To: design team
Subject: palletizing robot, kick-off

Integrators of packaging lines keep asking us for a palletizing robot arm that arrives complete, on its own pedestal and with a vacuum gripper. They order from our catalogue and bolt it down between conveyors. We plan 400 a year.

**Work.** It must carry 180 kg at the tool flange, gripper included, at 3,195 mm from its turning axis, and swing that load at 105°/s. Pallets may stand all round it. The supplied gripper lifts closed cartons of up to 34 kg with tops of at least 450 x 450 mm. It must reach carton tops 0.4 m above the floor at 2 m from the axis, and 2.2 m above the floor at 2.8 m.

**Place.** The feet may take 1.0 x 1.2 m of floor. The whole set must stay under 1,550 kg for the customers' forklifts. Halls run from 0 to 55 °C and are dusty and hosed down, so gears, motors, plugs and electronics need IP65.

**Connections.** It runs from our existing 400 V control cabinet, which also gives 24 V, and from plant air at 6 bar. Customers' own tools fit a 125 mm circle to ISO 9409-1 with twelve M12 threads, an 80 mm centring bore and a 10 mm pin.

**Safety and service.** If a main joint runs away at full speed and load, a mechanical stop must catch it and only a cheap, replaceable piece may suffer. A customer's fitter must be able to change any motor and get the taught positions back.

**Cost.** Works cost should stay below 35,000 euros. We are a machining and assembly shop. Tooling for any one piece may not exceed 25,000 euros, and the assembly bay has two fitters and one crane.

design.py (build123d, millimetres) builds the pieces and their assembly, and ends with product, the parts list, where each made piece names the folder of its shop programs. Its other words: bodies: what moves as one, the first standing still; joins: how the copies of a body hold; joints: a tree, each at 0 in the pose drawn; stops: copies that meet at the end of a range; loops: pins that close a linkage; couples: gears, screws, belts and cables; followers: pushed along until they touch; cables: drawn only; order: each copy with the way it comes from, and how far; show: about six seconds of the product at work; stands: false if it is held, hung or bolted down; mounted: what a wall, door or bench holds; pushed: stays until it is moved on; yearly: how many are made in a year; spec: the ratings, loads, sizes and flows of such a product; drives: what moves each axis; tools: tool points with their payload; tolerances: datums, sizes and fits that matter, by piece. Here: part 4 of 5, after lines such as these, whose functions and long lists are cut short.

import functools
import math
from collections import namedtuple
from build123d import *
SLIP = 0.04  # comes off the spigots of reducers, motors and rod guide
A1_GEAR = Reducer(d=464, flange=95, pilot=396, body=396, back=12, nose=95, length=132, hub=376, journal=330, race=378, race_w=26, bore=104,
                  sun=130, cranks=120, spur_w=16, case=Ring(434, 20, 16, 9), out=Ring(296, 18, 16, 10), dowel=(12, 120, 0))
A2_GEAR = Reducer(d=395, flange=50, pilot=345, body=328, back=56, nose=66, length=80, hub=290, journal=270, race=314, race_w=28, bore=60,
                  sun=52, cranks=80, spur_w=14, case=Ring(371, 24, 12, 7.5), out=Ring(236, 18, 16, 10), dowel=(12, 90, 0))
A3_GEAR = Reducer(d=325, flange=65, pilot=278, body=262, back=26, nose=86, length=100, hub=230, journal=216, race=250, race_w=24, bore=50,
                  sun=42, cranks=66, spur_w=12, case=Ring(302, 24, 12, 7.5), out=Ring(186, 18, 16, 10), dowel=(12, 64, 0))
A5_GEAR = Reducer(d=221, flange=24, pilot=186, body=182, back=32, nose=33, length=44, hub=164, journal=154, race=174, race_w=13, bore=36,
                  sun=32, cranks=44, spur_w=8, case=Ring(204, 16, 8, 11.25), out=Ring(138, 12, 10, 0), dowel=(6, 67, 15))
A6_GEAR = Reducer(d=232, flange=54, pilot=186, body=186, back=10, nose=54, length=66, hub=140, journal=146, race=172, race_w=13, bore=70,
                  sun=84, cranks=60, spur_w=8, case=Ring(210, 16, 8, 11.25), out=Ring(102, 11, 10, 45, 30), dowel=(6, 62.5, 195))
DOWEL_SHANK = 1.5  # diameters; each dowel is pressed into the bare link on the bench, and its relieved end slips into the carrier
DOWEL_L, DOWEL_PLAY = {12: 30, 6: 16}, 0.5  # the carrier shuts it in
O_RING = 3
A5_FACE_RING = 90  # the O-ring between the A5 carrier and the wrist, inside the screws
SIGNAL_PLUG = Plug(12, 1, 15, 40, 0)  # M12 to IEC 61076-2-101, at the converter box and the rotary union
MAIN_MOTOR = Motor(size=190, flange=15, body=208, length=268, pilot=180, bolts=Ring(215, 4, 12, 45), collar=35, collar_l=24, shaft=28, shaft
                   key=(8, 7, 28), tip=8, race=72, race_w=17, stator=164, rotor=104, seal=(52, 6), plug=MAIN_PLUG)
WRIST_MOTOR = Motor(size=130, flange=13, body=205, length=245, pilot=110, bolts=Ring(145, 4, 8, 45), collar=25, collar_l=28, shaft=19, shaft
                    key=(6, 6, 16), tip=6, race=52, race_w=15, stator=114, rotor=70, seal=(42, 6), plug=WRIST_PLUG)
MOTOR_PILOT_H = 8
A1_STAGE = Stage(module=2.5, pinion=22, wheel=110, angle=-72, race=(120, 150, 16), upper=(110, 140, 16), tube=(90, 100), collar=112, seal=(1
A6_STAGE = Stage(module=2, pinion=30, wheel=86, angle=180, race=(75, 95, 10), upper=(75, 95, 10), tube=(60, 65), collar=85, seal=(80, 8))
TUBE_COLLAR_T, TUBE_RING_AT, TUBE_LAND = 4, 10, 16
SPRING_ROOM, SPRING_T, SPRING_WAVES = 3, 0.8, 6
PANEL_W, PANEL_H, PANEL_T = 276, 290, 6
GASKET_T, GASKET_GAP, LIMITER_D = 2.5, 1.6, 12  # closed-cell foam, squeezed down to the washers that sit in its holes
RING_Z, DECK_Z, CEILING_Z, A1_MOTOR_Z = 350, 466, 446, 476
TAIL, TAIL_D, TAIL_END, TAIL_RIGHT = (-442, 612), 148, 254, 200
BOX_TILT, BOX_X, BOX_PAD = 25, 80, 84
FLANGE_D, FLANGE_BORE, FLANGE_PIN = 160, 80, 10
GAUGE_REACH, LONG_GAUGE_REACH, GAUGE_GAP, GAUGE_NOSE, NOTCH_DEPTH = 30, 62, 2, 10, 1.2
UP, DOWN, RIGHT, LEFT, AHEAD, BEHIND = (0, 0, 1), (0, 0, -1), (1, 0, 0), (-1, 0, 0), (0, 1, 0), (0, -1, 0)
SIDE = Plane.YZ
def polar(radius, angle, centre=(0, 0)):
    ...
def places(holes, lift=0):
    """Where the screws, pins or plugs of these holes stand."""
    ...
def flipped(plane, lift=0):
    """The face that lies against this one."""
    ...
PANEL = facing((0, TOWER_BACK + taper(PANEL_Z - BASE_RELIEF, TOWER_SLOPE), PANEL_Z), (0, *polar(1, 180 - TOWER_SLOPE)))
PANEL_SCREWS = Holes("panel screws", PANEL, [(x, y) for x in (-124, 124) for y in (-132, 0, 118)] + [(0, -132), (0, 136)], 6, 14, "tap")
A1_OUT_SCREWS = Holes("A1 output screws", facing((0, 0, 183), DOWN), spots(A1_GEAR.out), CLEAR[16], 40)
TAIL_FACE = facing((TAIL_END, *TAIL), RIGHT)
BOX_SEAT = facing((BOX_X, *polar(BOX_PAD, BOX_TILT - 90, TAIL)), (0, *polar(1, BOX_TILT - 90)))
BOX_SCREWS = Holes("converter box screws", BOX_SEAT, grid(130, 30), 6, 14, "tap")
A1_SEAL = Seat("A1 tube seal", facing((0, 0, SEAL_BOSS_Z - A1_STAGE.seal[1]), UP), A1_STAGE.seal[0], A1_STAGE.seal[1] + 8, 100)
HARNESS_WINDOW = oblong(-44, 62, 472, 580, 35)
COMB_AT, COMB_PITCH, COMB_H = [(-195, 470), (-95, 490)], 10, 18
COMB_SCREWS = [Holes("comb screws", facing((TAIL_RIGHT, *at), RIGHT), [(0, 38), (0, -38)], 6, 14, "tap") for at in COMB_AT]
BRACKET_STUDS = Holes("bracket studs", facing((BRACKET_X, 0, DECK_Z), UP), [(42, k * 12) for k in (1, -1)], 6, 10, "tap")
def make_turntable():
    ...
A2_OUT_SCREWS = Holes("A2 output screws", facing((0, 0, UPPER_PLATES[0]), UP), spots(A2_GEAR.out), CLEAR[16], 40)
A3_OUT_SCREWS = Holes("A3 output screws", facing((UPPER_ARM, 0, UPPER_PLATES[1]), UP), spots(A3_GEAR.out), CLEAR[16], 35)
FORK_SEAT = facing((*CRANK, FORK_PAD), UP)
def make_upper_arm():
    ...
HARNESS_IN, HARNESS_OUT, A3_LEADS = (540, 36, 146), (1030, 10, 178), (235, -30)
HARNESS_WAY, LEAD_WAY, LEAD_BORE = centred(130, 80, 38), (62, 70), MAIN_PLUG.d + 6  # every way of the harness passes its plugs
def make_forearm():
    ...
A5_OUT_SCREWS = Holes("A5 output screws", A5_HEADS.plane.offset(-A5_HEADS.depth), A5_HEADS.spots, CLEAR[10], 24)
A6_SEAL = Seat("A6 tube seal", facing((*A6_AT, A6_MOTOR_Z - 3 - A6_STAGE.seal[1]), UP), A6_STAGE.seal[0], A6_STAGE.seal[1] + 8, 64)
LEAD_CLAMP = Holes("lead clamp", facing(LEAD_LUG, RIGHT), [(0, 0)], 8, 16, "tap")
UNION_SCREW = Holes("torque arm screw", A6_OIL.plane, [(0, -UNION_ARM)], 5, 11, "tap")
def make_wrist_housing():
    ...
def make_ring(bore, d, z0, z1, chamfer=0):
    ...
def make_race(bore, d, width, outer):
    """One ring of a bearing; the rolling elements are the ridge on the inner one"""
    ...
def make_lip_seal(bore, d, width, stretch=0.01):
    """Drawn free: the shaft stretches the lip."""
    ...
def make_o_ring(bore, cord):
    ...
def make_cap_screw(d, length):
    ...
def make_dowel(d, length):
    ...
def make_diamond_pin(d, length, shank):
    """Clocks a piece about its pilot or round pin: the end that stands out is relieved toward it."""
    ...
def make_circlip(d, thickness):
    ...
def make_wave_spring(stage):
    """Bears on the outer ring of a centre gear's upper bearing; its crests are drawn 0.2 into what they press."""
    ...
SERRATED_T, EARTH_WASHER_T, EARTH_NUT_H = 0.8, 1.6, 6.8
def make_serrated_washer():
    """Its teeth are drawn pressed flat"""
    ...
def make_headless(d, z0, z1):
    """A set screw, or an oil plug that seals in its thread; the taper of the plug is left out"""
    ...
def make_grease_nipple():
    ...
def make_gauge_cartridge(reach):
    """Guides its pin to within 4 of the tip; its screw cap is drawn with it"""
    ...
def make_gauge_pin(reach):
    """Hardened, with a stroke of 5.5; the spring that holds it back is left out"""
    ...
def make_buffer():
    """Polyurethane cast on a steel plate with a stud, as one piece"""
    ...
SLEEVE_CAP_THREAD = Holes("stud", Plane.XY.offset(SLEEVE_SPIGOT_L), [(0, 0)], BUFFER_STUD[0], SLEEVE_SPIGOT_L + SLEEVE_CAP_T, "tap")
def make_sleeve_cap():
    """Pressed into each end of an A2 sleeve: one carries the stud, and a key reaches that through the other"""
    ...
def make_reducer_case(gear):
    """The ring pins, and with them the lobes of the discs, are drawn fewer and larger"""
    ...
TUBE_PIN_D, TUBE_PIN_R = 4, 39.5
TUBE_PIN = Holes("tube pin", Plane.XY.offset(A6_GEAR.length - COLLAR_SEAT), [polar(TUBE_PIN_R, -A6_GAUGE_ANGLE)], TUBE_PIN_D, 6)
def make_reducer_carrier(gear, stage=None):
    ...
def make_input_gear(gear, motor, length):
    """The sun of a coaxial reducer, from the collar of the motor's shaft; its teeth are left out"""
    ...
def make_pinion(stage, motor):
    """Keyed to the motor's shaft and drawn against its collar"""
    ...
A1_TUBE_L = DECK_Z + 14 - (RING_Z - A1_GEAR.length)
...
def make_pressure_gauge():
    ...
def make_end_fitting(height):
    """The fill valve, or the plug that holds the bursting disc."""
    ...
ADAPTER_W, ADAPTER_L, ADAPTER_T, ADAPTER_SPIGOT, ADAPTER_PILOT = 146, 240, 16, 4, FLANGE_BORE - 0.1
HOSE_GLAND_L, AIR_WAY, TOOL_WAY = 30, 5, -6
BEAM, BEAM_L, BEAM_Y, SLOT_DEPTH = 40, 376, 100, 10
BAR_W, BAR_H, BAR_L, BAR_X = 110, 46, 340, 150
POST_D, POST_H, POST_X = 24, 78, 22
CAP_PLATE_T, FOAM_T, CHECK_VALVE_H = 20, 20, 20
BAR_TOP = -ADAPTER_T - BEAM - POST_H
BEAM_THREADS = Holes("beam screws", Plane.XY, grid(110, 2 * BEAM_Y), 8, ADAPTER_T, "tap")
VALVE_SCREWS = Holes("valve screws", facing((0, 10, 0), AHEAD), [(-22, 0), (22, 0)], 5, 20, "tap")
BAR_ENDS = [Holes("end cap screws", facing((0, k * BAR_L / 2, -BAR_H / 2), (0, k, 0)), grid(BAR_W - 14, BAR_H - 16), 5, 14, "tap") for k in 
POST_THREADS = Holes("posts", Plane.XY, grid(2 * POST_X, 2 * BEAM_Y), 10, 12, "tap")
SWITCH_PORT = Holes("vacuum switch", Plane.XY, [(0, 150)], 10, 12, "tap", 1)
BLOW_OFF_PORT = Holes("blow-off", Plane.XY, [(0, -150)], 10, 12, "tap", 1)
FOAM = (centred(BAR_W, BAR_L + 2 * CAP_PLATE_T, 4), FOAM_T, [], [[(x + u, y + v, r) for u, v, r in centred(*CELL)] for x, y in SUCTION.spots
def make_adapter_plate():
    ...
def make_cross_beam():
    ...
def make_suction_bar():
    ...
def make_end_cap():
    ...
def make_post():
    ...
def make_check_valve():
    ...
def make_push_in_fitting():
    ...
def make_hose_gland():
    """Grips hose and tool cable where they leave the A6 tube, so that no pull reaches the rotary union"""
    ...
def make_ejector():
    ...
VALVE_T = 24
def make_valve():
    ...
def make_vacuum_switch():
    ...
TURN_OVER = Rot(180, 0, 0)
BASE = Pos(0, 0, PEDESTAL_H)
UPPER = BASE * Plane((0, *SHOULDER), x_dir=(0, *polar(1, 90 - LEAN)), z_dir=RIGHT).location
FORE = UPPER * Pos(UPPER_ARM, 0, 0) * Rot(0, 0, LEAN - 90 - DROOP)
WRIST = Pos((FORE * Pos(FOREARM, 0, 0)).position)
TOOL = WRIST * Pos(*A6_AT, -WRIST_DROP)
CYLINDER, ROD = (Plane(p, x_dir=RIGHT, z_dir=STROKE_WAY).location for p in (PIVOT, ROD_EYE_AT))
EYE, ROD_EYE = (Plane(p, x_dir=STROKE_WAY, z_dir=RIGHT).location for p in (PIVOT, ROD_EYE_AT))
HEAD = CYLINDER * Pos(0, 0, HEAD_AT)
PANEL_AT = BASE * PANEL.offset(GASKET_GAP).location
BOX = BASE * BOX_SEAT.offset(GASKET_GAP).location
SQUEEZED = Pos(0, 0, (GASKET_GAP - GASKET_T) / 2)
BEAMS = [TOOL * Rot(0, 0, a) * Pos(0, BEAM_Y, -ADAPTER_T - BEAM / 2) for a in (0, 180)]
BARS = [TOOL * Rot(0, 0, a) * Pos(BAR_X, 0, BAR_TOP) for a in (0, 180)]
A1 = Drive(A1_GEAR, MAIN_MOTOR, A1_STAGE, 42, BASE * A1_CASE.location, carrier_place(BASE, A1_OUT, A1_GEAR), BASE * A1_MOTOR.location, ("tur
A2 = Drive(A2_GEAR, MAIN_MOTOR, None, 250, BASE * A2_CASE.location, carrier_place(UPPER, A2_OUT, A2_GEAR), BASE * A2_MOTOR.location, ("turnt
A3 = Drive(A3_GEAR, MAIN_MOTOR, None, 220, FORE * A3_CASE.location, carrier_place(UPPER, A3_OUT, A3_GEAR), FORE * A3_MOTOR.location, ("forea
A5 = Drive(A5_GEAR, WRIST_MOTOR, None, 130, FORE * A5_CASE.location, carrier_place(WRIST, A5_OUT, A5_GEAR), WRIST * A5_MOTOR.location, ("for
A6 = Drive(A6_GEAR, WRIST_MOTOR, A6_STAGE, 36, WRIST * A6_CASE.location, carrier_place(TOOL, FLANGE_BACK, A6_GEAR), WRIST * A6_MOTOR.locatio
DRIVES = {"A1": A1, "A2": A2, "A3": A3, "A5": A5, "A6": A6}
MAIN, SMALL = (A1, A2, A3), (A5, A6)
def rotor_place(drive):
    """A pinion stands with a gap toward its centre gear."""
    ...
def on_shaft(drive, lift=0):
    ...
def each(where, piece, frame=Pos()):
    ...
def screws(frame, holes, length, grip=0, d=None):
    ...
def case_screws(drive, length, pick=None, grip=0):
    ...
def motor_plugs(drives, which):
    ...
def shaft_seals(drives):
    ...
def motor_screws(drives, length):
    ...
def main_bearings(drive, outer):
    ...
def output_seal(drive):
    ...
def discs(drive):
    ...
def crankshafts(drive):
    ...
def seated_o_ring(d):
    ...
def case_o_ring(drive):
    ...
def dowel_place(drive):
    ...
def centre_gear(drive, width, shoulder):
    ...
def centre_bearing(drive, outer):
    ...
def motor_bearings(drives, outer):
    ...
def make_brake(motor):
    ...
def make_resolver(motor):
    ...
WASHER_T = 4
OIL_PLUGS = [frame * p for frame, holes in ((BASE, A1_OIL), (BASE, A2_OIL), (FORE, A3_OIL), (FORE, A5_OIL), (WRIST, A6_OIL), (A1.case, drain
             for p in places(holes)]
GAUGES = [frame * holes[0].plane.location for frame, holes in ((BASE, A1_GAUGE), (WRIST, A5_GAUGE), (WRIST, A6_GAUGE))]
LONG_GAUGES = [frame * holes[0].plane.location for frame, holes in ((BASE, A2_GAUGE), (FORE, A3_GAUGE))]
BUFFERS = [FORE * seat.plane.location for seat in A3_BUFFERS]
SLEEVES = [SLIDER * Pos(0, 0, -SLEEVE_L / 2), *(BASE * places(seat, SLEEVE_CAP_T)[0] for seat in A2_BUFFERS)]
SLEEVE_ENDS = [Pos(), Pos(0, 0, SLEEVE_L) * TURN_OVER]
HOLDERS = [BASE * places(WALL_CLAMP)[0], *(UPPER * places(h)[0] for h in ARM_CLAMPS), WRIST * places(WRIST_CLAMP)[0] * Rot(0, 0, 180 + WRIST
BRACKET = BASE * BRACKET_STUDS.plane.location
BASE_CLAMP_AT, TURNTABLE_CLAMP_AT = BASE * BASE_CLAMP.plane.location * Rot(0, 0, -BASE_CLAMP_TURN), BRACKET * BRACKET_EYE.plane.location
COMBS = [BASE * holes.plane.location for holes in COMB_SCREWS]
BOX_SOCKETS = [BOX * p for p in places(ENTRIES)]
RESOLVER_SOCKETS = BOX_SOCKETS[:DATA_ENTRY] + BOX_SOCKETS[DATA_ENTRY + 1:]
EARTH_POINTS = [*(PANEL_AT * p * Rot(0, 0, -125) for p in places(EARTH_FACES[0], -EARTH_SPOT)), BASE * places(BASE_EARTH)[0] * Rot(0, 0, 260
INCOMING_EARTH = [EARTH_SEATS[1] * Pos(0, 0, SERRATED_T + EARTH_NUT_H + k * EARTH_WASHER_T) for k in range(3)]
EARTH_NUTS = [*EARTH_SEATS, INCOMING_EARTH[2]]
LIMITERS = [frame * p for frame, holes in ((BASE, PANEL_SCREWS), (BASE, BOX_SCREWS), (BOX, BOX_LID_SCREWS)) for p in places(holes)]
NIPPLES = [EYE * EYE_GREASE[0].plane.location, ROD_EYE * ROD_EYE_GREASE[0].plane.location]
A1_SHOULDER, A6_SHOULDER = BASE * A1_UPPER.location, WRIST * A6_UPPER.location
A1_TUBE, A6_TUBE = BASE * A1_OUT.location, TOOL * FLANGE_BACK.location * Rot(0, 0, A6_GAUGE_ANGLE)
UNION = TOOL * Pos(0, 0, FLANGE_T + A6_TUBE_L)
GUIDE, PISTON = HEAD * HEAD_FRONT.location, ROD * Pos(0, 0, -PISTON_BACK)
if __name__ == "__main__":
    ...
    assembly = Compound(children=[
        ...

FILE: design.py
        BASE * PANEL.location * SQUEEZED * make_plate(*PANEL_GASKET),  # Panel gasket-1
        *each(LIMITERS, make_ring(6.4, LIMITER_D, 0, GASKET_GAP)),  # Limiter washer
        PANEL_AT * make_connector_panel(),  # Connector panel-1
        *screws(BASE, PANEL_SCREWS, 16, GASKET_GAP + PANEL_T),  # Panel screw
        PANEL_AT * POWER_SCREWS.plane.location * make_motor_socket(),  # Motor socket-1
        PANEL_AT * POWER_SCREWS.plane.location * make_motor_hood(),  # Motor connector hood-1
        *each([Pos(), Rot(0, 0, 180)], make_connector_lever(), PANEL_AT * POWER_SCREWS.plane.location),  # Connector lever
        *screws(PANEL_AT, POWER_SCREWS, 10, SOCKET_FLANGE),  # Socket screw
        *each([Pos(*p, PANEL_T) for p in (DATA_AT, TOOL_AT)], make_bulkhead(27, 60), PANEL_AT),  # Signal socket
        PANEL_AT * Pos(*AIR_AT, PANEL_T) * make_bulkhead(21, 34),  # Air inlet-1
        *each([Pos(*p, -6) for p in (DATA_AT, TOOL_AT, AIR_AT)], make_nut(20, 26, 6), PANEL_AT),  # Socket nut
        *each(EARTH_POINTS, make_earth_lug()),  # Earth lug
        *each([p * Pos(0, 0, LUG_T) for p in EARTH_POINTS] + EARTH_NUTS, make_serrated_washer()),  # Serrated washer
        *each([p * Pos(0, 0, LUG_T + SERRATED_T) for p in EARTH_POINTS[:2]], make_cap_screw(8, 30)),  # Earth stud
        *each([p * Pos(0, 0, LUG_T + SERRATED_T) for p in EARTH_POINTS[2:]], make_cap_screw(8, 12)),  # Earth screw
        *each(INCOMING_EARTH[:2], make_ring(8.4, 16, 0, EARTH_WASHER_T)),  # Earth washer
        *each([p * Pos(0, 0, SERRATED_T) for p in EARTH_NUTS], make_nut(8, 13, EARTH_NUT_H)),  # Earth nut

        BASE * make_turntable(),  # Turntable-1
        UPPER * make_upper_arm(),  # Upper arm-1
        FORE * make_forearm(),  # Forearm-1
        WRIST * make_wrist_housing(),  # Wrist housing-1
        TOOL * make_tool_flange(),  # Tool flange-1

        A1.case * make_reducer_case(A1_GEAR),  # A1 reducer case-1
        A1.carrier * make_reducer_carrier(A1_GEAR, A1_STAGE),  # A1 reducer carrier-1
        *main_bearings(A1, True),  # A1 main bearing outer ring
        *main_bearings(A1, False),  # A1 main bearing inner ring
        *discs(A1),  # A1 cycloid disc
        *crankshafts(A1),  # A1 crankshaft
        output_seal(A1),  # A1 output seal-1
        case_o_ring(A1),  # A1 case O-ring-1
        *case_screws(A1, 120, set(range(A1_GEAR.case.count)) - set(DOG_SCREWS)),  # A1 case screw
        *screws(BASE, A1_OUT_SCREWS, 60, d=A1_GEAR.out.thread),  # A1 output screw
        centre_gear(A1, 25, A1_SHOULDER),  # A1 centre gear-1
        A1_SHOULDER * make_race(*A1_STAGE.upper, True),  # A1 upper bearing outer ring-1
        A1_SHOULDER * make_race(*A1_STAGE.upper, False),  # A1 upper bearing inner ring-1
        A1_SHOULDER * Pos(0, 0, -SPRING_ROOM) * make_wave_spring(A1_STAGE),  # A1 wave spring-1
        centre_bearing(A1, True),  # A1 centre bearing outer ring-1
        centre_bearing(A1, False),  # A1 centre bearing inner ring-1
        on_shaft(A1) * make_pinion(A1_STAGE, MAIN_MOTOR),  # A1 pinion-1
        A1_TUBE * make_cable_tube(A1_GEAR, A1_STAGE, A1_TUBE_L),  # A1 cable tube-1
        A1_TUBE * Pos(0, 0, A1_TUBE_L) * make_tube_bush(A1_STAGE),  # A1 tube bush-1
        A1_TUBE * Pos(0, 0, TUBE_RING_AT) * seated_o_ring(A1_GEAR.bore),  # A1 tube O-ring-1
        BASE * A1_SEAL.plane.location * make_lip_seal(A1_STAGE.tube[1], *A1_STAGE.seal),  # A1 tube seal-1

        A2.case * make_reducer_case(A2_GEAR),  # A2 reducer case-1
        A2.carrier * make_reducer_carrier(A2_GEAR),  # A2 reducer carrier-1
        *main_bearings(A2, True),  # A2 main bearing outer ring
        *main_bearings(A2, False),  # A2 main bearing inner ring
        *discs(A2),  # A2 cycloid disc
        *crankshafts(A2),  # A2 crankshaft
        output_seal(A2),  # A2 output seal-1
        case_o_ring(A2),  # A2 case O-ring-1
        *case_screws(A2, 70),  # A2 case screw
        *screws(UPPER, A2_OUT_SCREWS, 60, d=A2_GEAR.out.thread),  # A2 output screw
        on_shaft(A2) * make_input_gear(A2_GEAR, MAIN_MOTOR, 60),  # A2 input gear-1

        A3.case * make_reducer_case(A3_GEAR),  # A3 reducer case-1
        A3.carrier * make_reducer_carrier(A3_GEAR),  # A3 reducer carrier-1
        *main_bearings(A3, True),  # A3 main bearing outer ring
        *main_bearings(A3, False),  # A3 main bearing inner ring
        *discs(A3),  # A3 cycloid disc
        *crankshafts(A3),  # A3 crankshaft
        output_seal(A3),  # A3 output seal-1
        case_o_ring(A3),  # A3 case O-ring-1
        *case_screws(A3, 90),  # A3 case screw
        *screws(UPPER, A3_OUT_SCREWS, 60, d=A3_GEAR.out.thread),  # A3 output screw
        on_shaft(A3) * make_input_gear(A3_GEAR, MAIN_MOTOR, 90),  # A3 input gear-1

        A5.case * make_reducer_case(A5_GEAR),  # A5 reducer case-1
        A5.carrier * make_reducer_carrier(A5_GEAR),  # A5 reducer carrier-1
        *main_bearings(A5, True),  # A5 main bearing outer ring
        *main_bearings(A5, False),  # A5 main bearing inner ring
        *discs(A5),  # A5 cycloid disc
        *crankshafts(A5),  # A5 crankshaft
        output_seal(A5),  # A5 output seal-1
        case_o_ring(A5),  # A5 case O-ring-1
        A5.carrier * Pos(0, 0, A5_GEAR.length - 0.4 * O_RING) * make_o_ring(A5_FACE_RING - O_RING, O_RING),  # A5 face O-ring-1
        *case_screws(A5, 40),  # A5 case screw
        *each(places(A5_OUT_SCREWS), make_ring(10.5, 20, 0, 2), WRIST),  # A5 output washer
        *screws(WRIST, A5_OUT_SCREWS, 40, 2, A5_GEAR.out.thread),  # A5 output screw
        on_shaft(A5) * make_input_gear(A5_GEAR, WRIST_MOTOR, 90),  # A5 input gear-1

        A6.case * make_reducer_case(A6_GEAR),  # A6 reducer case-1
        A6.carrier * make_reducer_carrier(A6_GEAR, A6_STAGE),  # A6 reducer carrier-1
        *main_bearings(A6, True),  # A6 main bearing outer ring
        *main_bearings(A6, False),  # A6 main bearing inner ring
        *discs(A6),  # A6 cycloid disc
        *crankshafts(A6),  # A6 crankshaft
        output_seal(A6),  # A6 output seal-1
        case_o_ring(A6),  # A6 case O-ring-1
        *case_screws(A6, 70),  # A6 case screw
        *screws(TOOL, FLANGE_SCREWS, 30, d=A6_GEAR.out.thread),  # A6 output screw
        centre_gear(A6, 20, A6_SHOULDER),  # A6 centre gear-1
        A6_SHOULDER * make_race(*A6_STAGE.upper, True),  # A6 upper bearing outer ring-1
        A6_SHOULDER * make_race(*A6_STAGE.upper, False),  # A6 upper bearing inner ring-1
        A6_SHOULDER * Pos(0, 0, -SPRING_ROOM) * make_wave_spring(A6_STAGE),  # A6 wave spring-1
        centre_bearing(A6, True),  # A6 centre bearing outer ring-1
        centre_bearing(A6, False),  # A6 centre bearing inner ring-1
        on_shaft(A6) * make_pinion(A6_STAGE, WRIST_MOTOR),  # A6 pinion-1
        A6_TUBE * make_cable_tube(A6_GEAR, A6_STAGE, A6_TUBE_L, A6_NOTCH, A6_SLOT),  # A6 cable tube-1
        A6.carrier * places(TUBE_PIN, -TUBE_PIN.depth)[0] * make_dowel(TUBE_PIN_D, 10),  # A6 tube pin-1
        A6_TUBE * Pos(0, 0, TUBE_RING_AT) * seated_o_ring(A6_GEAR.bore),  # A6 tube O-ring-1
        WRIST * A6_SEAL.plane.location * make_lip_seal(A6_STAGE.tube[1], *A6_STAGE.seal),  # A6 tube seal-1
        UNION * make_union_rotor(),  # Rotary union rotor-1
        UNION * make_union_stator(),  # Rotary union stator-1
        *each([places(holes, -0.5)[0] for holes in UNION_SET_SCREWS], make_headless(4, -6, 0), UNION),  # Union set screw
        *screws(WRIST, UNION_SCREW, 10, UNION_ARM_T),  # Torque arm screw
        UNION * UNION_SOCKET * make_motor_plug(SIGNAL_PLUG),  # Tool plug-1
        *each([dowel_place(a) for a in MAIN], make_diamond_pin(12, DOWEL_L[12], DOWEL_SHANK * 12)),  # Main dowel
        *each([dowel_place(a) for a in SMALL], make_diamond_pin(6, DOWEL_L[6], DOWEL_SHANK * 6)),  # Wrist dowel

        *each([a.seat for a in MAIN], make_motor_housing(MAIN_MOTOR)),  # Main motor housing
        *each([a.seat for a in MAIN], make_motor_stator(MAIN_MOTOR)),  # Main motor stator

        *each([rotor_place(a) for a in MAIN], make_motor_rotor(MAIN_MOTOR)),  # Main motor rotor
        *motor_bearings(MAIN, True),  # Main motor bearing outer ring
        *motor_bearings(MAIN, False),  # Main motor bearing inner ring
        *each([a.seat for a in MAIN], make_brake(MAIN_MOTOR)),  # Main motor brake
        *each([a.seat for a in MAIN], make_resolver(MAIN_MOTOR)),  # Main motor resolver
        *shaft_seals(MAIN),  # Main motor shaft seal
        *each([a.seat * Pos(0, 0, -MOTOR_PILOT_H / 2) for a in MAIN], seated_o_ring(MAIN_MOTOR.pilot)),  # Main pilot O-ring
        *each([rotor_place(a) * key_place(MAIN_MOTOR) for a in MAIN], make_key(MAIN_MOTOR)),  # Main shaft key
        on_shaft(A1, MAIN_MOTOR.shaft_l + 1) * make_ring(9, 40, 0, WASHER_T),  # A1 pinion washer-1
        *each([on_shaft(a, MAIN_MOTOR.shaft_l + 1 + (WASHER_T if a.stage else 8)) for a in MAIN], make_cap_screw(8, 25)),  # Main shaft screw
        *motor_screws(MAIN, 30),  # Main motor screw

        *each([a.seat for a in SMALL], make_motor_housing(WRIST_MOTOR)),  # Wrist motor housing
        *each([a.seat for a in SMALL], make_motor_stator(WRIST_MOTOR)),  # Wrist motor stator
        *each([rotor_place(a) for a in SMALL], make_motor_rotor(WRIST_MOTOR)),  # Wrist motor rotor
        *motor_bearings(SMALL, True),  # Wrist motor bearing outer ring
        *motor_bearings(SMALL, False),  # Wrist motor bearing inner ring
        *each([a.seat for a in SMALL], make_brake(WRIST_MOTOR)),  # Wrist motor brake
        *each([a.seat for a in SMALL], make_resolver(WRIST_MOTOR)),  # Wrist motor resolver
        *shaft_seals(SMALL),  # Wrist motor shaft seal
        *each([a.seat * Pos(0, 0, -MOTOR_PILOT_H / 2) for a in SMALL], seated_o_ring(WRIST_MOTOR.pilot)),  # Wrist pilot O-ring
        *each([rotor_place(a) * key_place(WRIST_MOTOR) for a in SMALL], make_key(WRIST_MOTOR)),  # Wrist shaft key
        on_shaft(A6, WRIST_MOTOR.shaft_l + 1) * make_ring(6.6, 28, 0, WASHER_T),  # A6 pinion washer-1
        *each([on_shaft(a, WRIST_MOTOR.shaft_l + 1 + (WASHER_T if a.stage else 8)) for a in SMALL], make_cap_screw(6, 20)),  # Wrist shaft screw
        *motor_screws(SMALL, 25),  # Wrist motor screw
        *motor_plugs(MAIN, 0),  # Main power plug
        *motor_plugs(SMALL, 0),  # Wrist power plug
        *motor_plugs(MAIN + SMALL, 1),  # Resolver plug
        *each(OIL_PLUGS, make_headless(16, -9, 1)),  # Oil plug
        *each(GAUGES, make_gauge_cartridge(GAUGE_REACH)),  # Gauge cartridge
        *each(GAUGES, make_gauge_pin(GAUGE_REACH)),  # Gauge pin
        *each(LONG_GAUGES, make_gauge_cartridge(LONG_GAUGE_REACH)),  # Long gauge cartridge
        *each(LONG_GAUGES, make_gauge_pin(LONG_GAUGE_REACH)),  # Long gauge pin
        *each(BUFFERS, make_buffer()),  # Buffer
        *each([sleeve * end for sleeve in SLEEVES[1:] for end in SLEEVE_ENDS], make_sleeve_cap()),  # Sleeve cap
        *each([sleeve * SLEEVE_CAP_THREAD.plane.location for sleeve in SLEEVES[1:]], make_headless(12, -30, 0)),  # Sleeve stud
        *each(HOLDERS, make_harness_holder()),  # Harness holder
        *each(COMBS, make_lead_comb()),  # Lead comb
        *each([p for holes in COMB_SCREWS for p in places(holes, COMB_H)], make_cap_screw(6, 30), BASE),  # Comb screw
        BASE_CLAMP_AT * make_harness_clamp(BASE_GRIP),  # Base clamp-1
        BASE * make_base_grommet(),  # Base grommet-1
        *each(places(BRACKET_STUDS), make_ring(0, 6, -BRACKET_STUD_IN, BRACKET_STUD_L, 0.6), BASE),  # Bracket stud
        BRACKET * make_clamp_bracket(),  # Clamp bracket-1
        *each(places(BRACKET_HOLES), make_lock_nut(6, 10, 5.2), BRACKET),  # Bracket nut
        TURNTABLE_CLAMP_AT * make_harness_clamp(TURNTABLE_GRIP),  # Turntable clamp-1
        BRACKET * flipped(BRACKET_EYE.plane, -BRACKET_T).location * make_lock_nut(12, 18, 10.8),  # Clamp nut-1
        WRIST * LEAD_CLAMP.plane.location * make_lead_clamp(),  # Lead clamp-1
        BASE * SIDE.offset(TAIL_RIGHT - 26).location * make_grommet(HARNESS_WINDOW, 29, 0),  # Turntable grommet-1
        *each([Pos(*HARNESS_IN), Pos(*HARNESS_OUT)], make_grommet(HARNESS_WAY, 38), FORE),  # Forearm grommet
        FORE * Pos(*A3_LEADS) * make_lead_grommet(),  # Lead grommet-1

        BASE * BOX_SEAT.location * SQUEEZED * make_plate(*FOOT_GASKET),  # Box foot gasket-1
        BOX * make_converter_box(),  # Converter box-1
        *screws(BASE, BOX_SCREWS, 20, GASKET_GAP + BOX_FLOOR),  # Box screw
        *each([Pos(x, y, BOX_FLOOR) for x, y in BOARD_SCREWS.spots], make_spacer(), BOX),  # Board spacer
        BOX * Pos(0, 0, BOX_FLOOR + SPACER_H) * make_converter_board(),  # Converter board-1
        *each([Pos(x, y, BOX_FLOOR + SPACER_H + BOARD_T) for x, y in BOARD_SCREWS.spots], make_cap_screw(3, 6), BOX),  # Board screw
        *each(RESOLVER_SOCKETS, make_box_socket()),  # Box socket
        *each([p * Pos(0, 0, BOX_SOCKET_H) for p in RESOLVER_SOCKETS], make_motor_plug(SIGNAL_PLUG)),  # Box plug
        BOX_SOCKETS[DATA_ENTRY] * make_box_socket(),  # Data socket-1
        BOX_SOCKETS[DATA_ENTRY] * Pos(0, 0, BOX_SOCKET_H) * make_motor_plug(SIGNAL_PLUG),  # Data plug-1
        *each(places(SPARE_ENTRIES)[1:], make_blanking_plug(), BOX),  # Blanking plug
        BOX * places(SPARE_ENTRIES)[0] * make_blanking_plug(),  # Box vent-1
        BOX * Pos(0, 0, BOX_H) * SQUEEZED * make_plate(*BOX_GASKET),  # Box gasket-1
        BOX * Pos(0, 0, BOX_H + GASKET_GAP) * make_plate(*BOX_LID),  # Box lid-1
        *screws(BOX, BOX_LID_SCREWS, 16, GASKET_GAP + LID_T),  # Box lid screw

        BASE * TAIL_FACE.location * make_tail_pin(),  # Tail pin-1
        BASE * TAIL_FACE.offset(PIN_END + TAIL_WASHER_T).location * make_cap_screw(20, 160),  # Tail pin screw-1
        EYE * Pos(0, 0, -TAIL_RACE[2] / 2) * make_race(*TAIL_RACE, True),  # Tail bearing outer ring-1
        EYE * Pos(0, 0, -TAIL_RACE[2] / 2) * make_race(*TAIL_RACE, False),  # Tail bearing inner ring-1
        BASE * TAIL_FACE.offset(PIN_END).location * make_ring(21, 50, 0, TAIL_WASHER_T),  # Tail washer-1
        EYE * make_balancer_eye(),  # Balancer eye-1
        EYE * Pos(0, 0, EYE_W / 2) * make_balancer_cap(),  # Balancer cap-1
        *screws(EYE, CAP_SCREWS, 16, CAP_T),  # Balancer cap screw
        CYLINDER * Pos(0, 0, EYE_FLAT) * make_balancer_barrel(),  # Balancer barrel-1
        CYLINDER * Pos(0, 0, EYE_FLAT) * BREATHER.plane.location * make_breather(),  # Breather-1
        HEAD * make_balancer_head(),  # Balancer head-1
        GUIDE * make_rod_guide(),  # Rod guide-1
        *screws(HEAD, GLAND_SCREWS, 30, GLAND_T),  # Rod guide screw
        HEAD * Pos(0, 0, HEAD_T - 12) * seated_o_ring(HEAD_BORE),  # Rod guide O-ring-1
        GUIDE * Pos(0, 0, ROD_GROOVES[0][2]) * make_guide_band(ROD_GROOVES[0][1], ROD_D + SLIP),  # Rod band-1
        GUIDE * Pos(0, 0, ROD_GROOVES[1][2]) * make_glide_ring(ROD_GROOVES[1][1], ROD_D),  # Rod step seal-1
        GUIDE * Pos(0, 0, ROD_GROOVES[2][3] - U_CUP[2]) * make_lip_seal(*U_CUP, 0.03),  # Rod seal-1
        HEAD * Pos(0, 0, HEAD_T + GLAND_T) * TURN_OVER * make_lip_seal(*WIPER),  # Rod wiper-1
        *each(places(VESSEL_PORTS), make_port_seal(VESSEL_PORTS.d), HEAD),  # Accumulator seal
        *each(places(VESSEL_PORTS, PORT_SEAL_T), make_accumulator(), HEAD),  # Accumulator
        HEAD * GAUGE_PORT.plane.location * make_port_seal(GAUGE_PORT.d),  # Pressure gauge seal-1
        HEAD * places(GAUGE_PORT, PORT_SEAL_T)[0] * make_pressure_gauge(),  # Pressure gauge-1
        *each([port.plane.location for port in END_PORTS], make_port_seal(END_PORTS[0].d), HEAD),  # End port seal
        HEAD * places(END_PORTS[0], PORT_SEAL_T)[0] * make_end_fitting(14),  # Bursting disc-1
        HEAD * places(END_PORTS[1], PORT_SEAL_T)[0] * make_end_fitting(26),  # Fill valve-1
        PISTON * make_piston(),  # Piston-1
        PISTON * Pos(0, 0, PISTON_GROOVES[1][2]) * make_glide_ring(PISTON_GROOVES[1][1], BORE),  # Piston seal-1
        *each([Pos(0, 0, z) for _, _, z, _ in PISTON_GROOVES[::2]], make_guide_band(PISTON_GROOVES[0][1], BORE - 2 * SLIP), PISTON),  # Piston band
        ROD * Pos(0, 0, PISTON_L - PISTON_BACK) * make_piston_rod(),  # Piston rod-1
        ROD_EYE * make_rod_eye(),  # Rod eye-1
        ROD_EYE * Pos(0, 0, -ROD_RACE[2] / 2) * make_race(*ROD_RACE, True),  # Rod bearing outer ring-1
        ROD_EYE * Pos(0, 0, -ROD_RACE[2] / 2) * make_race(*ROD_RACE, False),  # Rod bearing inner ring-1
        ROD_EYE * CLIP_GROOVE.plane.location * make_circlip(CLIP_GROOVE.d, 2),  # Rod eye circlip-1
        UPPER * FORK_SEAT.location * make_rod_spacer(),  # Rod spacer-1
        ROD_EYE * Pos(0, 0, ROD_RACE[2] / 2) * make_rod_pin(),  # Rod pin-1
        ROD_EYE * Pos(0, 0, ROD_RACE[2] / 2 + ROD_PIN_TOP) * make_cap_screw(12, 140),  # Rod pin screw-1
        *each(NIPPLES, make_grease_nipple()),  # Grease nipple

        TOOL * make_adapter_plate(),  # Adapter plate-1
        TOOL * places(TOOL_PIN, -TOOL_PIN.depth)[0] * make_dowel(FLANGE_PIN, 24),  # Tool pin-1
        *screws(TOOL, TOOL_SCREWS, 30, ADAPTER_T),  # Tool screw
        TOOL * Pos(0, 0, -ADAPTER_T) * TURN_OVER * make_hose_gland(),  # Hose gland-1
        *each(BEAMS, make_cross_beam()),  # Cross beam
        *each([p * TURN_OVER for p in places(BEAM_THREADS, SLOT_DEPTH - ADAPTER_T - BEAM)], make_cap_screw(8, 45), TOOL),  # Beam screw
        *each([bar * p for bar in BARS for p in places(POST_THREADS)], make_post()),  # Hanger
        *each([bar * p for bar in BARS for p in places(POST_THREADS, POST_H + BEAM - SLOT_DEPTH)], make_cap_screw(8, 45)),  # Hanger screw
        *each(BARS, make_suction_bar()),  # Suction bar
        *each([bar * end.plane.location for bar in BARS for end in BAR_ENDS], make_end_cap()),  # Bar end cap
        *each([bar * p for bar in BARS for end in BAR_ENDS for p in places(end, CAP_PLATE_T)], make_cap_screw(5, 30)),  # End cap screw
        *each([bar * Pos(0, 0, -BAR_H - FOAM_T) for bar in BARS], make_plate(*FOAM)),  # Foam mat
        *each(BARS, make_check_valve()),  # Non-return valve
        *each([bar * Pos(0, 0, CHECK_VALVE_H) for bar in BARS], make_ejector()),  # Ejector
        *each([bar * places(BLOW_OFF_PORT)[0] for bar in BARS], make_push_in_fitting()),  # Blow-off fitting
        *each([bar * places(SWITCH_PORT)[0] for bar in BARS], make_vacuum_switch()),  # Vacuum switch
        *each([beam * VALVE_SCREWS.plane.offset(10).location for beam in BEAMS], make_valve()),  # Solenoid valve
        *each([beam * p for beam in BEAMS for p in places(VALVE_SCREWS, 10 + VALVE_T)], make_cap_screw(5, 45)),  # Valve screw
    ])


# ---------------------------------------------------------------- harness but for the loop at the A3 motor

FRAMES = {"base": BASE, "turntable": BASE, "upper arm": UPPER, "forearm": FORE, "wrist": WRIST, "flange": TOOL}


def way(place, direction=UP):
    return list(((place * Pos(direction)).position - place.position).normalized())


def via(body, *points, frame=None):
    """Points of a cable, each a place and a direction in the body's frame."""
    frame = frame or FRAMES[body]
    return [[body, list((frame * Pos(p)).position), way(frame, d)] for p, d in points]


def lane(route, offset, across=RIGHT):
    """One cable of a bundle: it keeps its offset from the middle all along the route."""
    u, out = Vector(across), []
    last = Vector(route[0][2])
    for body, point, direction in route:
        t = Vector(direction)
        u = (u - (last + t) * (u.dot(t) / (1 + last.dot(t)))).normalized()
        out.append([body, list(Vector(point) + u * offset[0] + t.cross(u) * offset[1]), direction])
        last = t
    return out


def bow(body, z, first, last, radius, toward):
    """An upright bend that rises along A1 at height z, where its angles count from; toward is the direction of its middle."""
    turns = [polar(1, angle) for angle in range(first, last + 1, 30)]
    return via(body, *(((*polar(radius * (1 - c), toward), z + radius * s), (*polar(s, toward), c)) for c, s in turns))


def from_clamp(body, grip, place, offset, onward):
    """One lead through its hole in a clamp, and on in its lane."""
    inside = via(body, *(((0, k * CLAMP_W / 2, grip.reach), BEHIND) for k in (1, -1)), frame=place)
    return lane([*inside, *onward], offset, way(place * Rot(0, -grip.insert, 0), RIGHT))


def to_plug(drive, which):
    plug, socket = motor_sockets(drive.motor)[which]
    return via(drive.bodies[2], ((0, 0, plug.length), DOWN), frame=drive.seat * socket)


def from_panel(at, depth=-14):
    return via("base", ((*at, depth), DOWN), frame=PANEL_AT)


def from_motor_socket(k, *own):
    x, y = POWER_AT[0] + 8.5 * (-1) ** k, POWER_AT[1] - 47 + 17 * (k // 2)
    return from_panel((x, y), PANEL_T) + via("base", *(own or [((x - 2, -366 + 0.9 * y, 130 + y), (0, 0.2, -1)), ((x - 8, -278, 66 + y), (-0.25, 1, -0.2))]))


def pigtail(k):
    """From a plug on the converter board to its socket in the wall of the box."""
    return via("turntable", ((*BOARD_PLUGS[k], BOX_FLOOR + SPACER_H + BOARD_T), UP), frame=BOX) + via("turntable", ((0, 0, -8), UP), frame=BOX_SOCKETS[k])


def from_box(k):
    """From a plug on the converter box forward through both combs."""
    end, bend, ahead = BOX_SOCKET_H + SIGNAL_PLUG.length, 30, 183 - BOX_TILT
    return (via("turntable", ((0, 0, end), UP), ((*polar(bend, ahead), end + bend), (*polar(1, ahead), 0)), frame=BOX_SOCKETS[k])
            + [point for comb in COMBS for point in via("turntable", *(((x, *COMB_WAYS[k]), RIGHT) for x in (-9, 9)), frame=comb)])


def to_lug(k, body, direction=LEFT):
    return via(body, ((LUG_L, 0, LUG_AXIS), direction), frame=EARTH_POINTS[k])


def into_bay(k):
    """Along the wall, and in at the turntable's window."""
    z = COMB_AT[1][1] + COMB_WAYS[k][0]
    return from_box(k) + via("turntable", ((TAIL_RIGHT + 9, 10 * k - 46, z + 8), (0, 1, 0.45)), ((178, 9 * k - 14, 550 - 2 * k), (-1, 0, 0.6)))


def through_gland(y):
    """From the rotor of the rotary union down through the hose gland."""
    return via("flange", ((0, 2 * y, -UNION_L), DOWN), frame=UNION) + via("flange", ((0, y, 0), DOWN), ((0, y, -ADAPTER_T - HOSE_GLAND_L), DOWN))


def cable(d, *routes, finish="black rubber"):
    return {"d": d, "finish": finish, "through": [point for route in routes for point in route]}


# The harness hangs from the turntable's clamp straight down the A1 axis, and returns to the base's clamp in a free loop between the pedestal's rails, which gives it slack.
# Run and loop take the twist of A1. For transport the loop is laid over into the base
TWIST_RUN, LOOP_R, LOOP_TOWARD = 600, 100, 124
HANG_Z = DECK_Z + BRACKET_EYE.plane.origin.Z - CLAMP_W / 2
LOOP = via("base", ((-80, -8, 82), (-0.45, 1, -0.06)), ((-111, 116, 42), (-0.06, 0.75, -0.65))) + bow("base", HANG_Z - TWIST_RUN, -180, 0, LOOP_R, LOOP_TOWARD)
# Over the turntable's clamp the leads fan out, past the socket of the A1 motor: angle, radius and direction of each bend
FAN = {"A2": (120, 65, 90), "data": (90, 42, -25), "earth": (90, 32, -45), "tool": (90, 34, -55)} | dict.fromkeys(("A3", "A5", "A6", "air"), (150, 65, 4))
ACROSS_A1 = {name: from_clamp("base", BASE_GRIP, BASE_CLAMP_AT, at, LOOP)
             + from_clamp("turntable", TURNTABLE_GRIP, TURNTABLE_CLAMP_AT, at, bow("turntable", HANG_Z + CLAMP_W, 30, *FAN[name]) if name in FAN else [])
             for name, (_, at) in LEADS.items()}
TRUNK = (via("turntable", ((196, 22, 506), (0.8, 0.55, -0.25)))
         + via("turntable", ((0, 0, HOLDER_H), RIGHT), frame=HOLDERS[0]) + via("turntable", ((325, 236, 392), (0.25, 1, 0.15)))
         + via("upper arm", ((38, 0, 298), RIGHT), ((350, 0, 310), RIGHT), ((900, 0, 330), RIGHT), ((1305, 0, 318), RIGHT),
               ((1378, -20, 385), (0, -0.5, 1)), ((1378, -130, 425), BEHIND))
         + via("forearm", ((390, 36, 310), (1, 0, -0.9)), ((536, 36, 167), (0.7, 0, -0.7)), ((660, 36, 118), RIGHT), ((900, 16, 140), RIGHT), ((1028, 10, 197), (0.65, 0, 0.75)),
               ((1122, 10, 255), RIGHT))
         + via("wrist", ((205, 125, -20), (*polar(1, 135), 0)), ((80, 213, -23), (*polar(1, 140), 0))))
AT_SHOULDER, IN_ARM, AT_ELBOW = 1, 4, 10  # where cables join and leave the trunk
LANES = {name: at for name, (_, at) in LEADS.items()} | ARM_LANES
RUN = {name: lane(TRUNK, offset, (-3, -1, -12)) for name, offset in LANES.items()}
HOSE, EARTH = "#2456c4 plastic", "#8fb52c plastic"

def harness():
    power = [
        cable(LEADS["A1"][0], from_motor_socket(0), via("base", ((55, -201, 72), (-0.95, 1, 0.05))), ACROSS_A1["A1"],
              via("turntable", ((-15, -5, 625), (0.1, 0.2, 1)), ((0, 10, 663), (0.8, 0.6, 1)), ((45, 34, 688), (1, 0.3, 0.1)), ((113, 46, 692), RIGHT),
                  ((152, 34, 681), (1, -0.75, -0.7)), ((168, 6, 654), (0, -1, -0.95)), ((152, -23, 627), (-1, -0.75, -0.7))), to_plug(A1, 0)),
        cable(LEADS["A2"][0], from_motor_socket(1), via("base", ((36, -201, 58), (-0.1, 1, -0.2))), ACROSS_A1["A2"],
              via("turntable", ((-17, 128, 570), (-0.1, 0.85, -1)), ((-28, 164, 541), (-0.5, 1, -0.4)), ((-61, 205, 544), (-0.7, 0.55, 0.45))), to_plug(A2, 0)),
        cable(LEADS["A3"][0], from_motor_socket(2), ACROSS_A1["A3"], RUN["A3"][:AT_ELBOW],
              via("forearm", ((505, 36, 165), DOWN), ((430, 20, 95), LEFT), ((300, -22, 88), LEFT), ((235, -24, 25), DOWN), ((200, -70, -90), (-0.6, -0.5, -0.6))), to_plug(A3, 0)),
        cable(LEADS["A5"][0], from_motor_socket(3), via("base", ((55, -195, 113), (-0.3, 1, -0.1))), ACROSS_A1["A5"], RUN["A5"],
              via("wrist", ((5, 205, 15), (-0.7, -0.6, 0.5)), ((-150, 118, 108), (-0.8, -0.6, 0))), to_plug(A5, 0)),
        cable(LEADS["A6"][0], from_motor_socket(4, ((87, -368, 221), (-0.3, 0.55, -0.8)), ((80, -304, 153), (0.2, 0.1, -1)), ((98, -269, 107), (0.25, 0.8, -0.5))), ACROSS_A1["A6"], RUN["A6"],
              via("wrist", ((36, 239, 34), (0.1, 0.2, 1)), ((68, 190, 105), (-0.1, -1, 0.2)), ((15, 141, 100), (-1, 0, -0.3))), to_plug(A6, 0))]
    feedback = [
        cable(8, into_bay(0), via("turntable", ((154, -46, 611), (-0.2, -0.4, 1))), to_plug(A1, 1)),
        cable(8, from_box(1), via("turntable", ((TAIL_RIGHT + 9, -44, 510), (0, 1, 0.1)), ((200, -22, 510), (-1, 1, -0.2)), ((160, 2, 499), (-1, 0.5, -0.15)),
                                  ((30, 118, 545), (-0.8, 0.8, 0.4)), ((-50, 200, 562), (-0.4, 0.8, 0.3)), ((-112, 238, 577), LEFT)), to_plug(A2, 1)),
        cable(8, from_box(3), RUN["A3 signal"][AT_SHOULDER:AT_ELBOW],
              via("forearm", ((510, 18, 165), DOWN), ((430, 2, 95), LEFT), ((300, -38, 88), LEFT), ((235, -40, 25), DOWN), ((190, -110, -50), (-0.6, -0.7, -0.4)),
                  ((92, -186, -140), (0, -0.2, -1)), ((132, -150, -196), AHEAD)), to_plug(A3, 1)),
        cable(8, from_box(4), RUN["A5 signal"][AT_SHOULDER:], via("wrist", ((-5, 212, 5), (-0.7, -0.6, 0.5)), ((-190, 118, 108), (-0.8, -0.6, 0))), to_plug(A5, 1)),
        cable(8, from_box(5), RUN["A6 signal"][AT_SHOULDER:], via("wrist", ((25, 239, 41), (0, 0.3, 1)), ((44, 193, 121), (-0.2, -1, 0)), ((4, 162, 122), LEFT)), to_plug(A6, 1))]
    to_clamp = into_bay(DATA_ENTRY) + via("turntable", ((120, -22, 574), (-1, -0.2, 0.3)))
    data = cable(8, from_panel(DATA_AT), via("base", ((24, -200, 116), (-0.1, 1, -0.1))), ACROSS_A1["data"],
                 [[body, point, [-v for v in direction]] for body, point, direction in to_clamp[::-1]])
    valve_y, valve_z = BEAM_Y + BEAM / 2 + VALVE_T / 2, -ADAPTER_T - BEAM / 2
    tool = [
        cable(LEADS["air"][0], from_panel(AIR_AT), via("base", ((23, -251, 50), (0.35, 1, -0.35)), ((34, -147, 55), (-0.35, 1, 0.6))), ACROSS_A1["air"], RUN["air"],
              via("wrist", ((0, 0, 0), DOWN), frame=UNION * UNION_AIR), finish=HOSE),
        cable(LEADS["tool"][0], from_panel(TOOL_AT), via("base", ((6, -250, 91), (-0.15, 1, 0.15))), ACROSS_A1["tool"],
              via("turntable", ((51, -45, 571), (1, 0.05, -0.3)), ((156, -14, 543), (1, 0.5, -0.2))), RUN["tool"], via("wrist", ((0, 0, SIGNAL_PLUG.length), DOWN), frame=UNION * UNION_SOCKET)),
        cable(LEADS["air"][0], through_gland(AIR_WAY), via("flange", ((0, 70, -104), AHEAD), ((0, valve_y, valve_z - 18), UP)), finish=HOSE),
        cable(LEADS["tool"][0], through_gland(TOOL_WAY), via("flange", ((35, 66, -100), AHEAD), ((55, valve_y, valve_z - 15), UP))),
        cable(8, via("flange", ((14, valve_y, valve_z - 18), DOWN), ((0, 0, -125), BEHIND), ((-14, -valve_y, valve_z - 18), UP)), finish=HOSE),
        cable(5, via("flange", ((66, valve_y, valve_z - 15), DOWN), ((0, 0, -140), (-0.5, -1, 0)), ((-66, -valve_y, valve_z - 15), UP)))]
    for side in (TOOL, TOOL * Rot(0, 0, 180)):
        tool += [cable(8, via("flange", ((-24, valve_y, valve_z - 18), DOWN), ((-55, 75, -100), (-0.6, -0.8, 0)), ((22 - BAR_X, 30, -90), LEFT), frame=side), finish=HOSE),
                 cable(6, via("flange", ((-32, valve_y, valve_z), LEFT), ((-BAR_X, -BLOW_OFF_PORT.spots[0][1], BAR_TOP + 20), DOWN), frame=side), finish=HOSE),
                 cable(4, via("flange", ((78, valve_y, valve_z), RIGHT), ((BAR_X, SWITCH_PORT.spots[0][1], BAR_TOP + 50), DOWN), frame=side))]
    earth = [cable(5, to_lug(0, "base", RIGHT), via("base", ((-82, -345, 124), AHEAD), ((-66, -130, 132), AHEAD), ((-20, -84, 150), RIGHT)), to_lug(2, "base"), finish=EARTH),
             cable(5, to_lug(1, "base", RIGHT), via("base", ((-44, -345, 126), (0, 1, -0.2))), ACROSS_A1["earth"], via("turntable", ((55, -33, 562), (1, 0.05, -0.4))),
                   RUN["earth"][:IN_ARM], via("upper arm", ((135, -15, 330), (1, -0.6, 0)), ((168, -92, 285), (-0.3, -1, -0.7))), to_lug(3, "upper arm"), finish=EARTH)]
    return power + feedback + [data] + tool + earth + [cable(5, pigtail(k)) for k in range(len(BOARD_PLUGS))]


# ---------------------------------------------------------------- the product

ORANGE, BLACK, GREY = "#d9602b paint", "#1e2024 paint", "#b9bebb paint"
MOTORS = {"Main": "AC servo motor 190 mm, 6.5 kW, 400 V, 28 N m rated, 80 N m peak, 4500 rpm, with shaft seal, resolver, temperature sensor and 24 V brake 60 N m",
          "Wrist": "AC servo motor 130 mm, 2.5 kW, 400 V, 10 N m rated, 30 N m peak, 4500 rpm, with shaft seal, resolver, temperature sensor and 24 V brake 20 N m"}
MOTOR_GRAMS = {"housing": (7000, 2700), "stator": (9500, 4000), "rotor": (6200, 2400), "bearing outer ring": (160, 70), "bearing inner ring": (130, 60),
               "brake": (2800, 1100), "resolver": (200, 200), "shaft seal": (12, 8)}
REDUCERS = {"A1": ("hollow cycloidal reducer 42:1, 4900 N m", 98000), "A2": ("cycloidal reducer 250:1, 7000 N m", 86000), "A3": ("cycloidal reducer 220:1, 4900 N m", 57000),
            "A5": ("cycloidal reducer 130:1, 1225 N m", 13900), "A6": ("hollow cycloidal reducer 36:1, 980 N m", 17500)}
# The parts of a reducer: copies, share of its mass each, and whether case (0) or carrier (1) takes them along.
# Cranks and discs also turn and orbit in the carrier, and all run in oil; neither is drawn
REDUCER_PARTS = {"reducer case": (1, 0.3, 0), "main bearing outer ring": (2, 0.02, 0), "output seal": (1, 0.002, 0), "reducer carrier": (1, 0.33, 1),
                 "main bearing inner ring": (2, 0.018, 1), "cycloid disc": (2, 0.11, 1), "crankshaft": (3, 0.01, 1)}
# Thread, length and number of the cap screws. From M8 they are of class 10.9; those in shaft ends and pins are set with thread locker.
SCREWS = {"Stop cover screw": (6, 12, 4), "Stop dog screw": (16, 140, 4), "Panel screw": (6, 16, 8), "Socket screw": (4, 10, 4), "Earth stud": (8, 30, 2), "Earth screw": (8, 12, 2),
          "A1 case screw": (16, 120, 16), "A1 output screw": (16, 60, 18), "A2 case screw": (12, 70, 24), "A2 output screw": (16, 60, 18),
          "A3 case screw": (12, 90, 24), "A3 output screw": (16, 60, 18), "A5 case screw": (8, 40, 16), "A5 output screw": (10, 40, 12),
          "A6 case screw": (8, 70, 16), "A6 output screw": (10, 30, 11), "Main shaft screw": (8, 25, 3), "Wrist shaft screw": (6, 20, 2),
          "Main motor screw": (12, 30, 12), "Wrist motor screw": (8, 25, 8), "Box screw": (6, 20, 4), "Board screw": (3, 6, 4),
          "Box lid screw": (6, 16, 4), "Comb screw": (6, 30, 4), "Torque arm screw": (5, 10, 1), "Tail pin screw": (20, 160, 1), "Balancer cap screw": (6, 16, 4), "Rod guide screw": (8, 30, 6),
          "Rod pin screw": (12, 140, 1), "Tool screw": (12, 30, 12), "Beam screw": (8, 45, 4), "Hanger screw": (8, 45, 8), "End cap screw": (5, 30, 16), "Valve screw": (5, 45, 4)}
MADE = {"mild steel S235": {"Foot plate": GREY, "Pedestal post": GREY, "Gusset": GREY, "Long rail": GREY, "Short rail": GREY, "Top plate": GREY, "Mounting pad": GREY,
                            "Stop cover": BLACK, "Connector panel": BLACK, "Clamp bracket": BLACK},
        "ductile iron": {"Base": BLACK, "Turntable": ORANGE, "Upper arm": ORANGE},
        "aluminium A356": {"Forearm": ORANGE, "Wrist housing": ORANGE, "Converter box": BLACK},
        "structural steel S355": {"Balancer eye": BLACK, "Balancer barrel": BLACK, "Balancer head": BLACK},
        "steel C45": {"Piston": "steel", "Rod guide": "blackened steel", "Piston rod": "chrome", "Rod eye": "blackened steel",
                      "Rod spacer": "blackened steel", "A1 cable tube": "steel", "A6 cable tube": "steel"},
        "alloy steel 42CrMo4": {"Stop rod": "blackened steel", "Stop slider": "blackened steel", "Stop dog": ORANGE,
                                "Tool flange": "blackened steel", "Tail pin": "blackened steel", "Rod pin": "blackened steel"},
        "case-hardening steel 16MnCr5": {"A1 pinion": "steel", "A6 pinion": "steel"},
        "aluminium 6061-T6": {"Balancer cap": BLACK, "Adapter plate": "aluminium", "Hanger": "aluminium", "Bar end cap": "#16304f paint"},
        "aluminium 6063-T6": {"Cross beam": "aluminium", "Suction bar": "aluminium"},
        "aluminium 5052-H32": {"Box lid": BLACK},
        "foam": dict.fromkeys(("Panel gasket", "Box gasket", "Box foot gasket", "Foam mat"), "black rubber"),
        "FR4": {"Converter board": "green plastic"},
        "aluminium 6061-T4": {"Crush sleeve": "aluminium"},
        "free-cutting steel 11SMnPb30": {"Sleeve cap": "blackened steel"}}


def n(name, *numbers):
    """Copies of a piece: the first to the last number, one number, or all of a screw."""
    first, last = (numbers[0], numbers[-1]) if numbers else (1, SCREWS[name][2] if name in SCREWS else 1)
    return [f"{name}-{k}" for k in range(first, last + 1)]


def bought(what, grams, material="steel", finish=None, **more):
    return {"bought": what, "material": material, "finish": finish or material, "grams": round(grams, 1), **more}


def o_ring(d):
    return bought(f"O-ring FKM {d - 5:g} x {O_RING}", d / 25, "rubber FKM", "black rubber")


def motor_of(axis):
    """Size and number of an axis's motor."""
    k = list(DRIVES).index(axis)
    return ("Main", k + 1) if k < len(MAIN) else ("Wrist", k + 1 - len(MAIN))
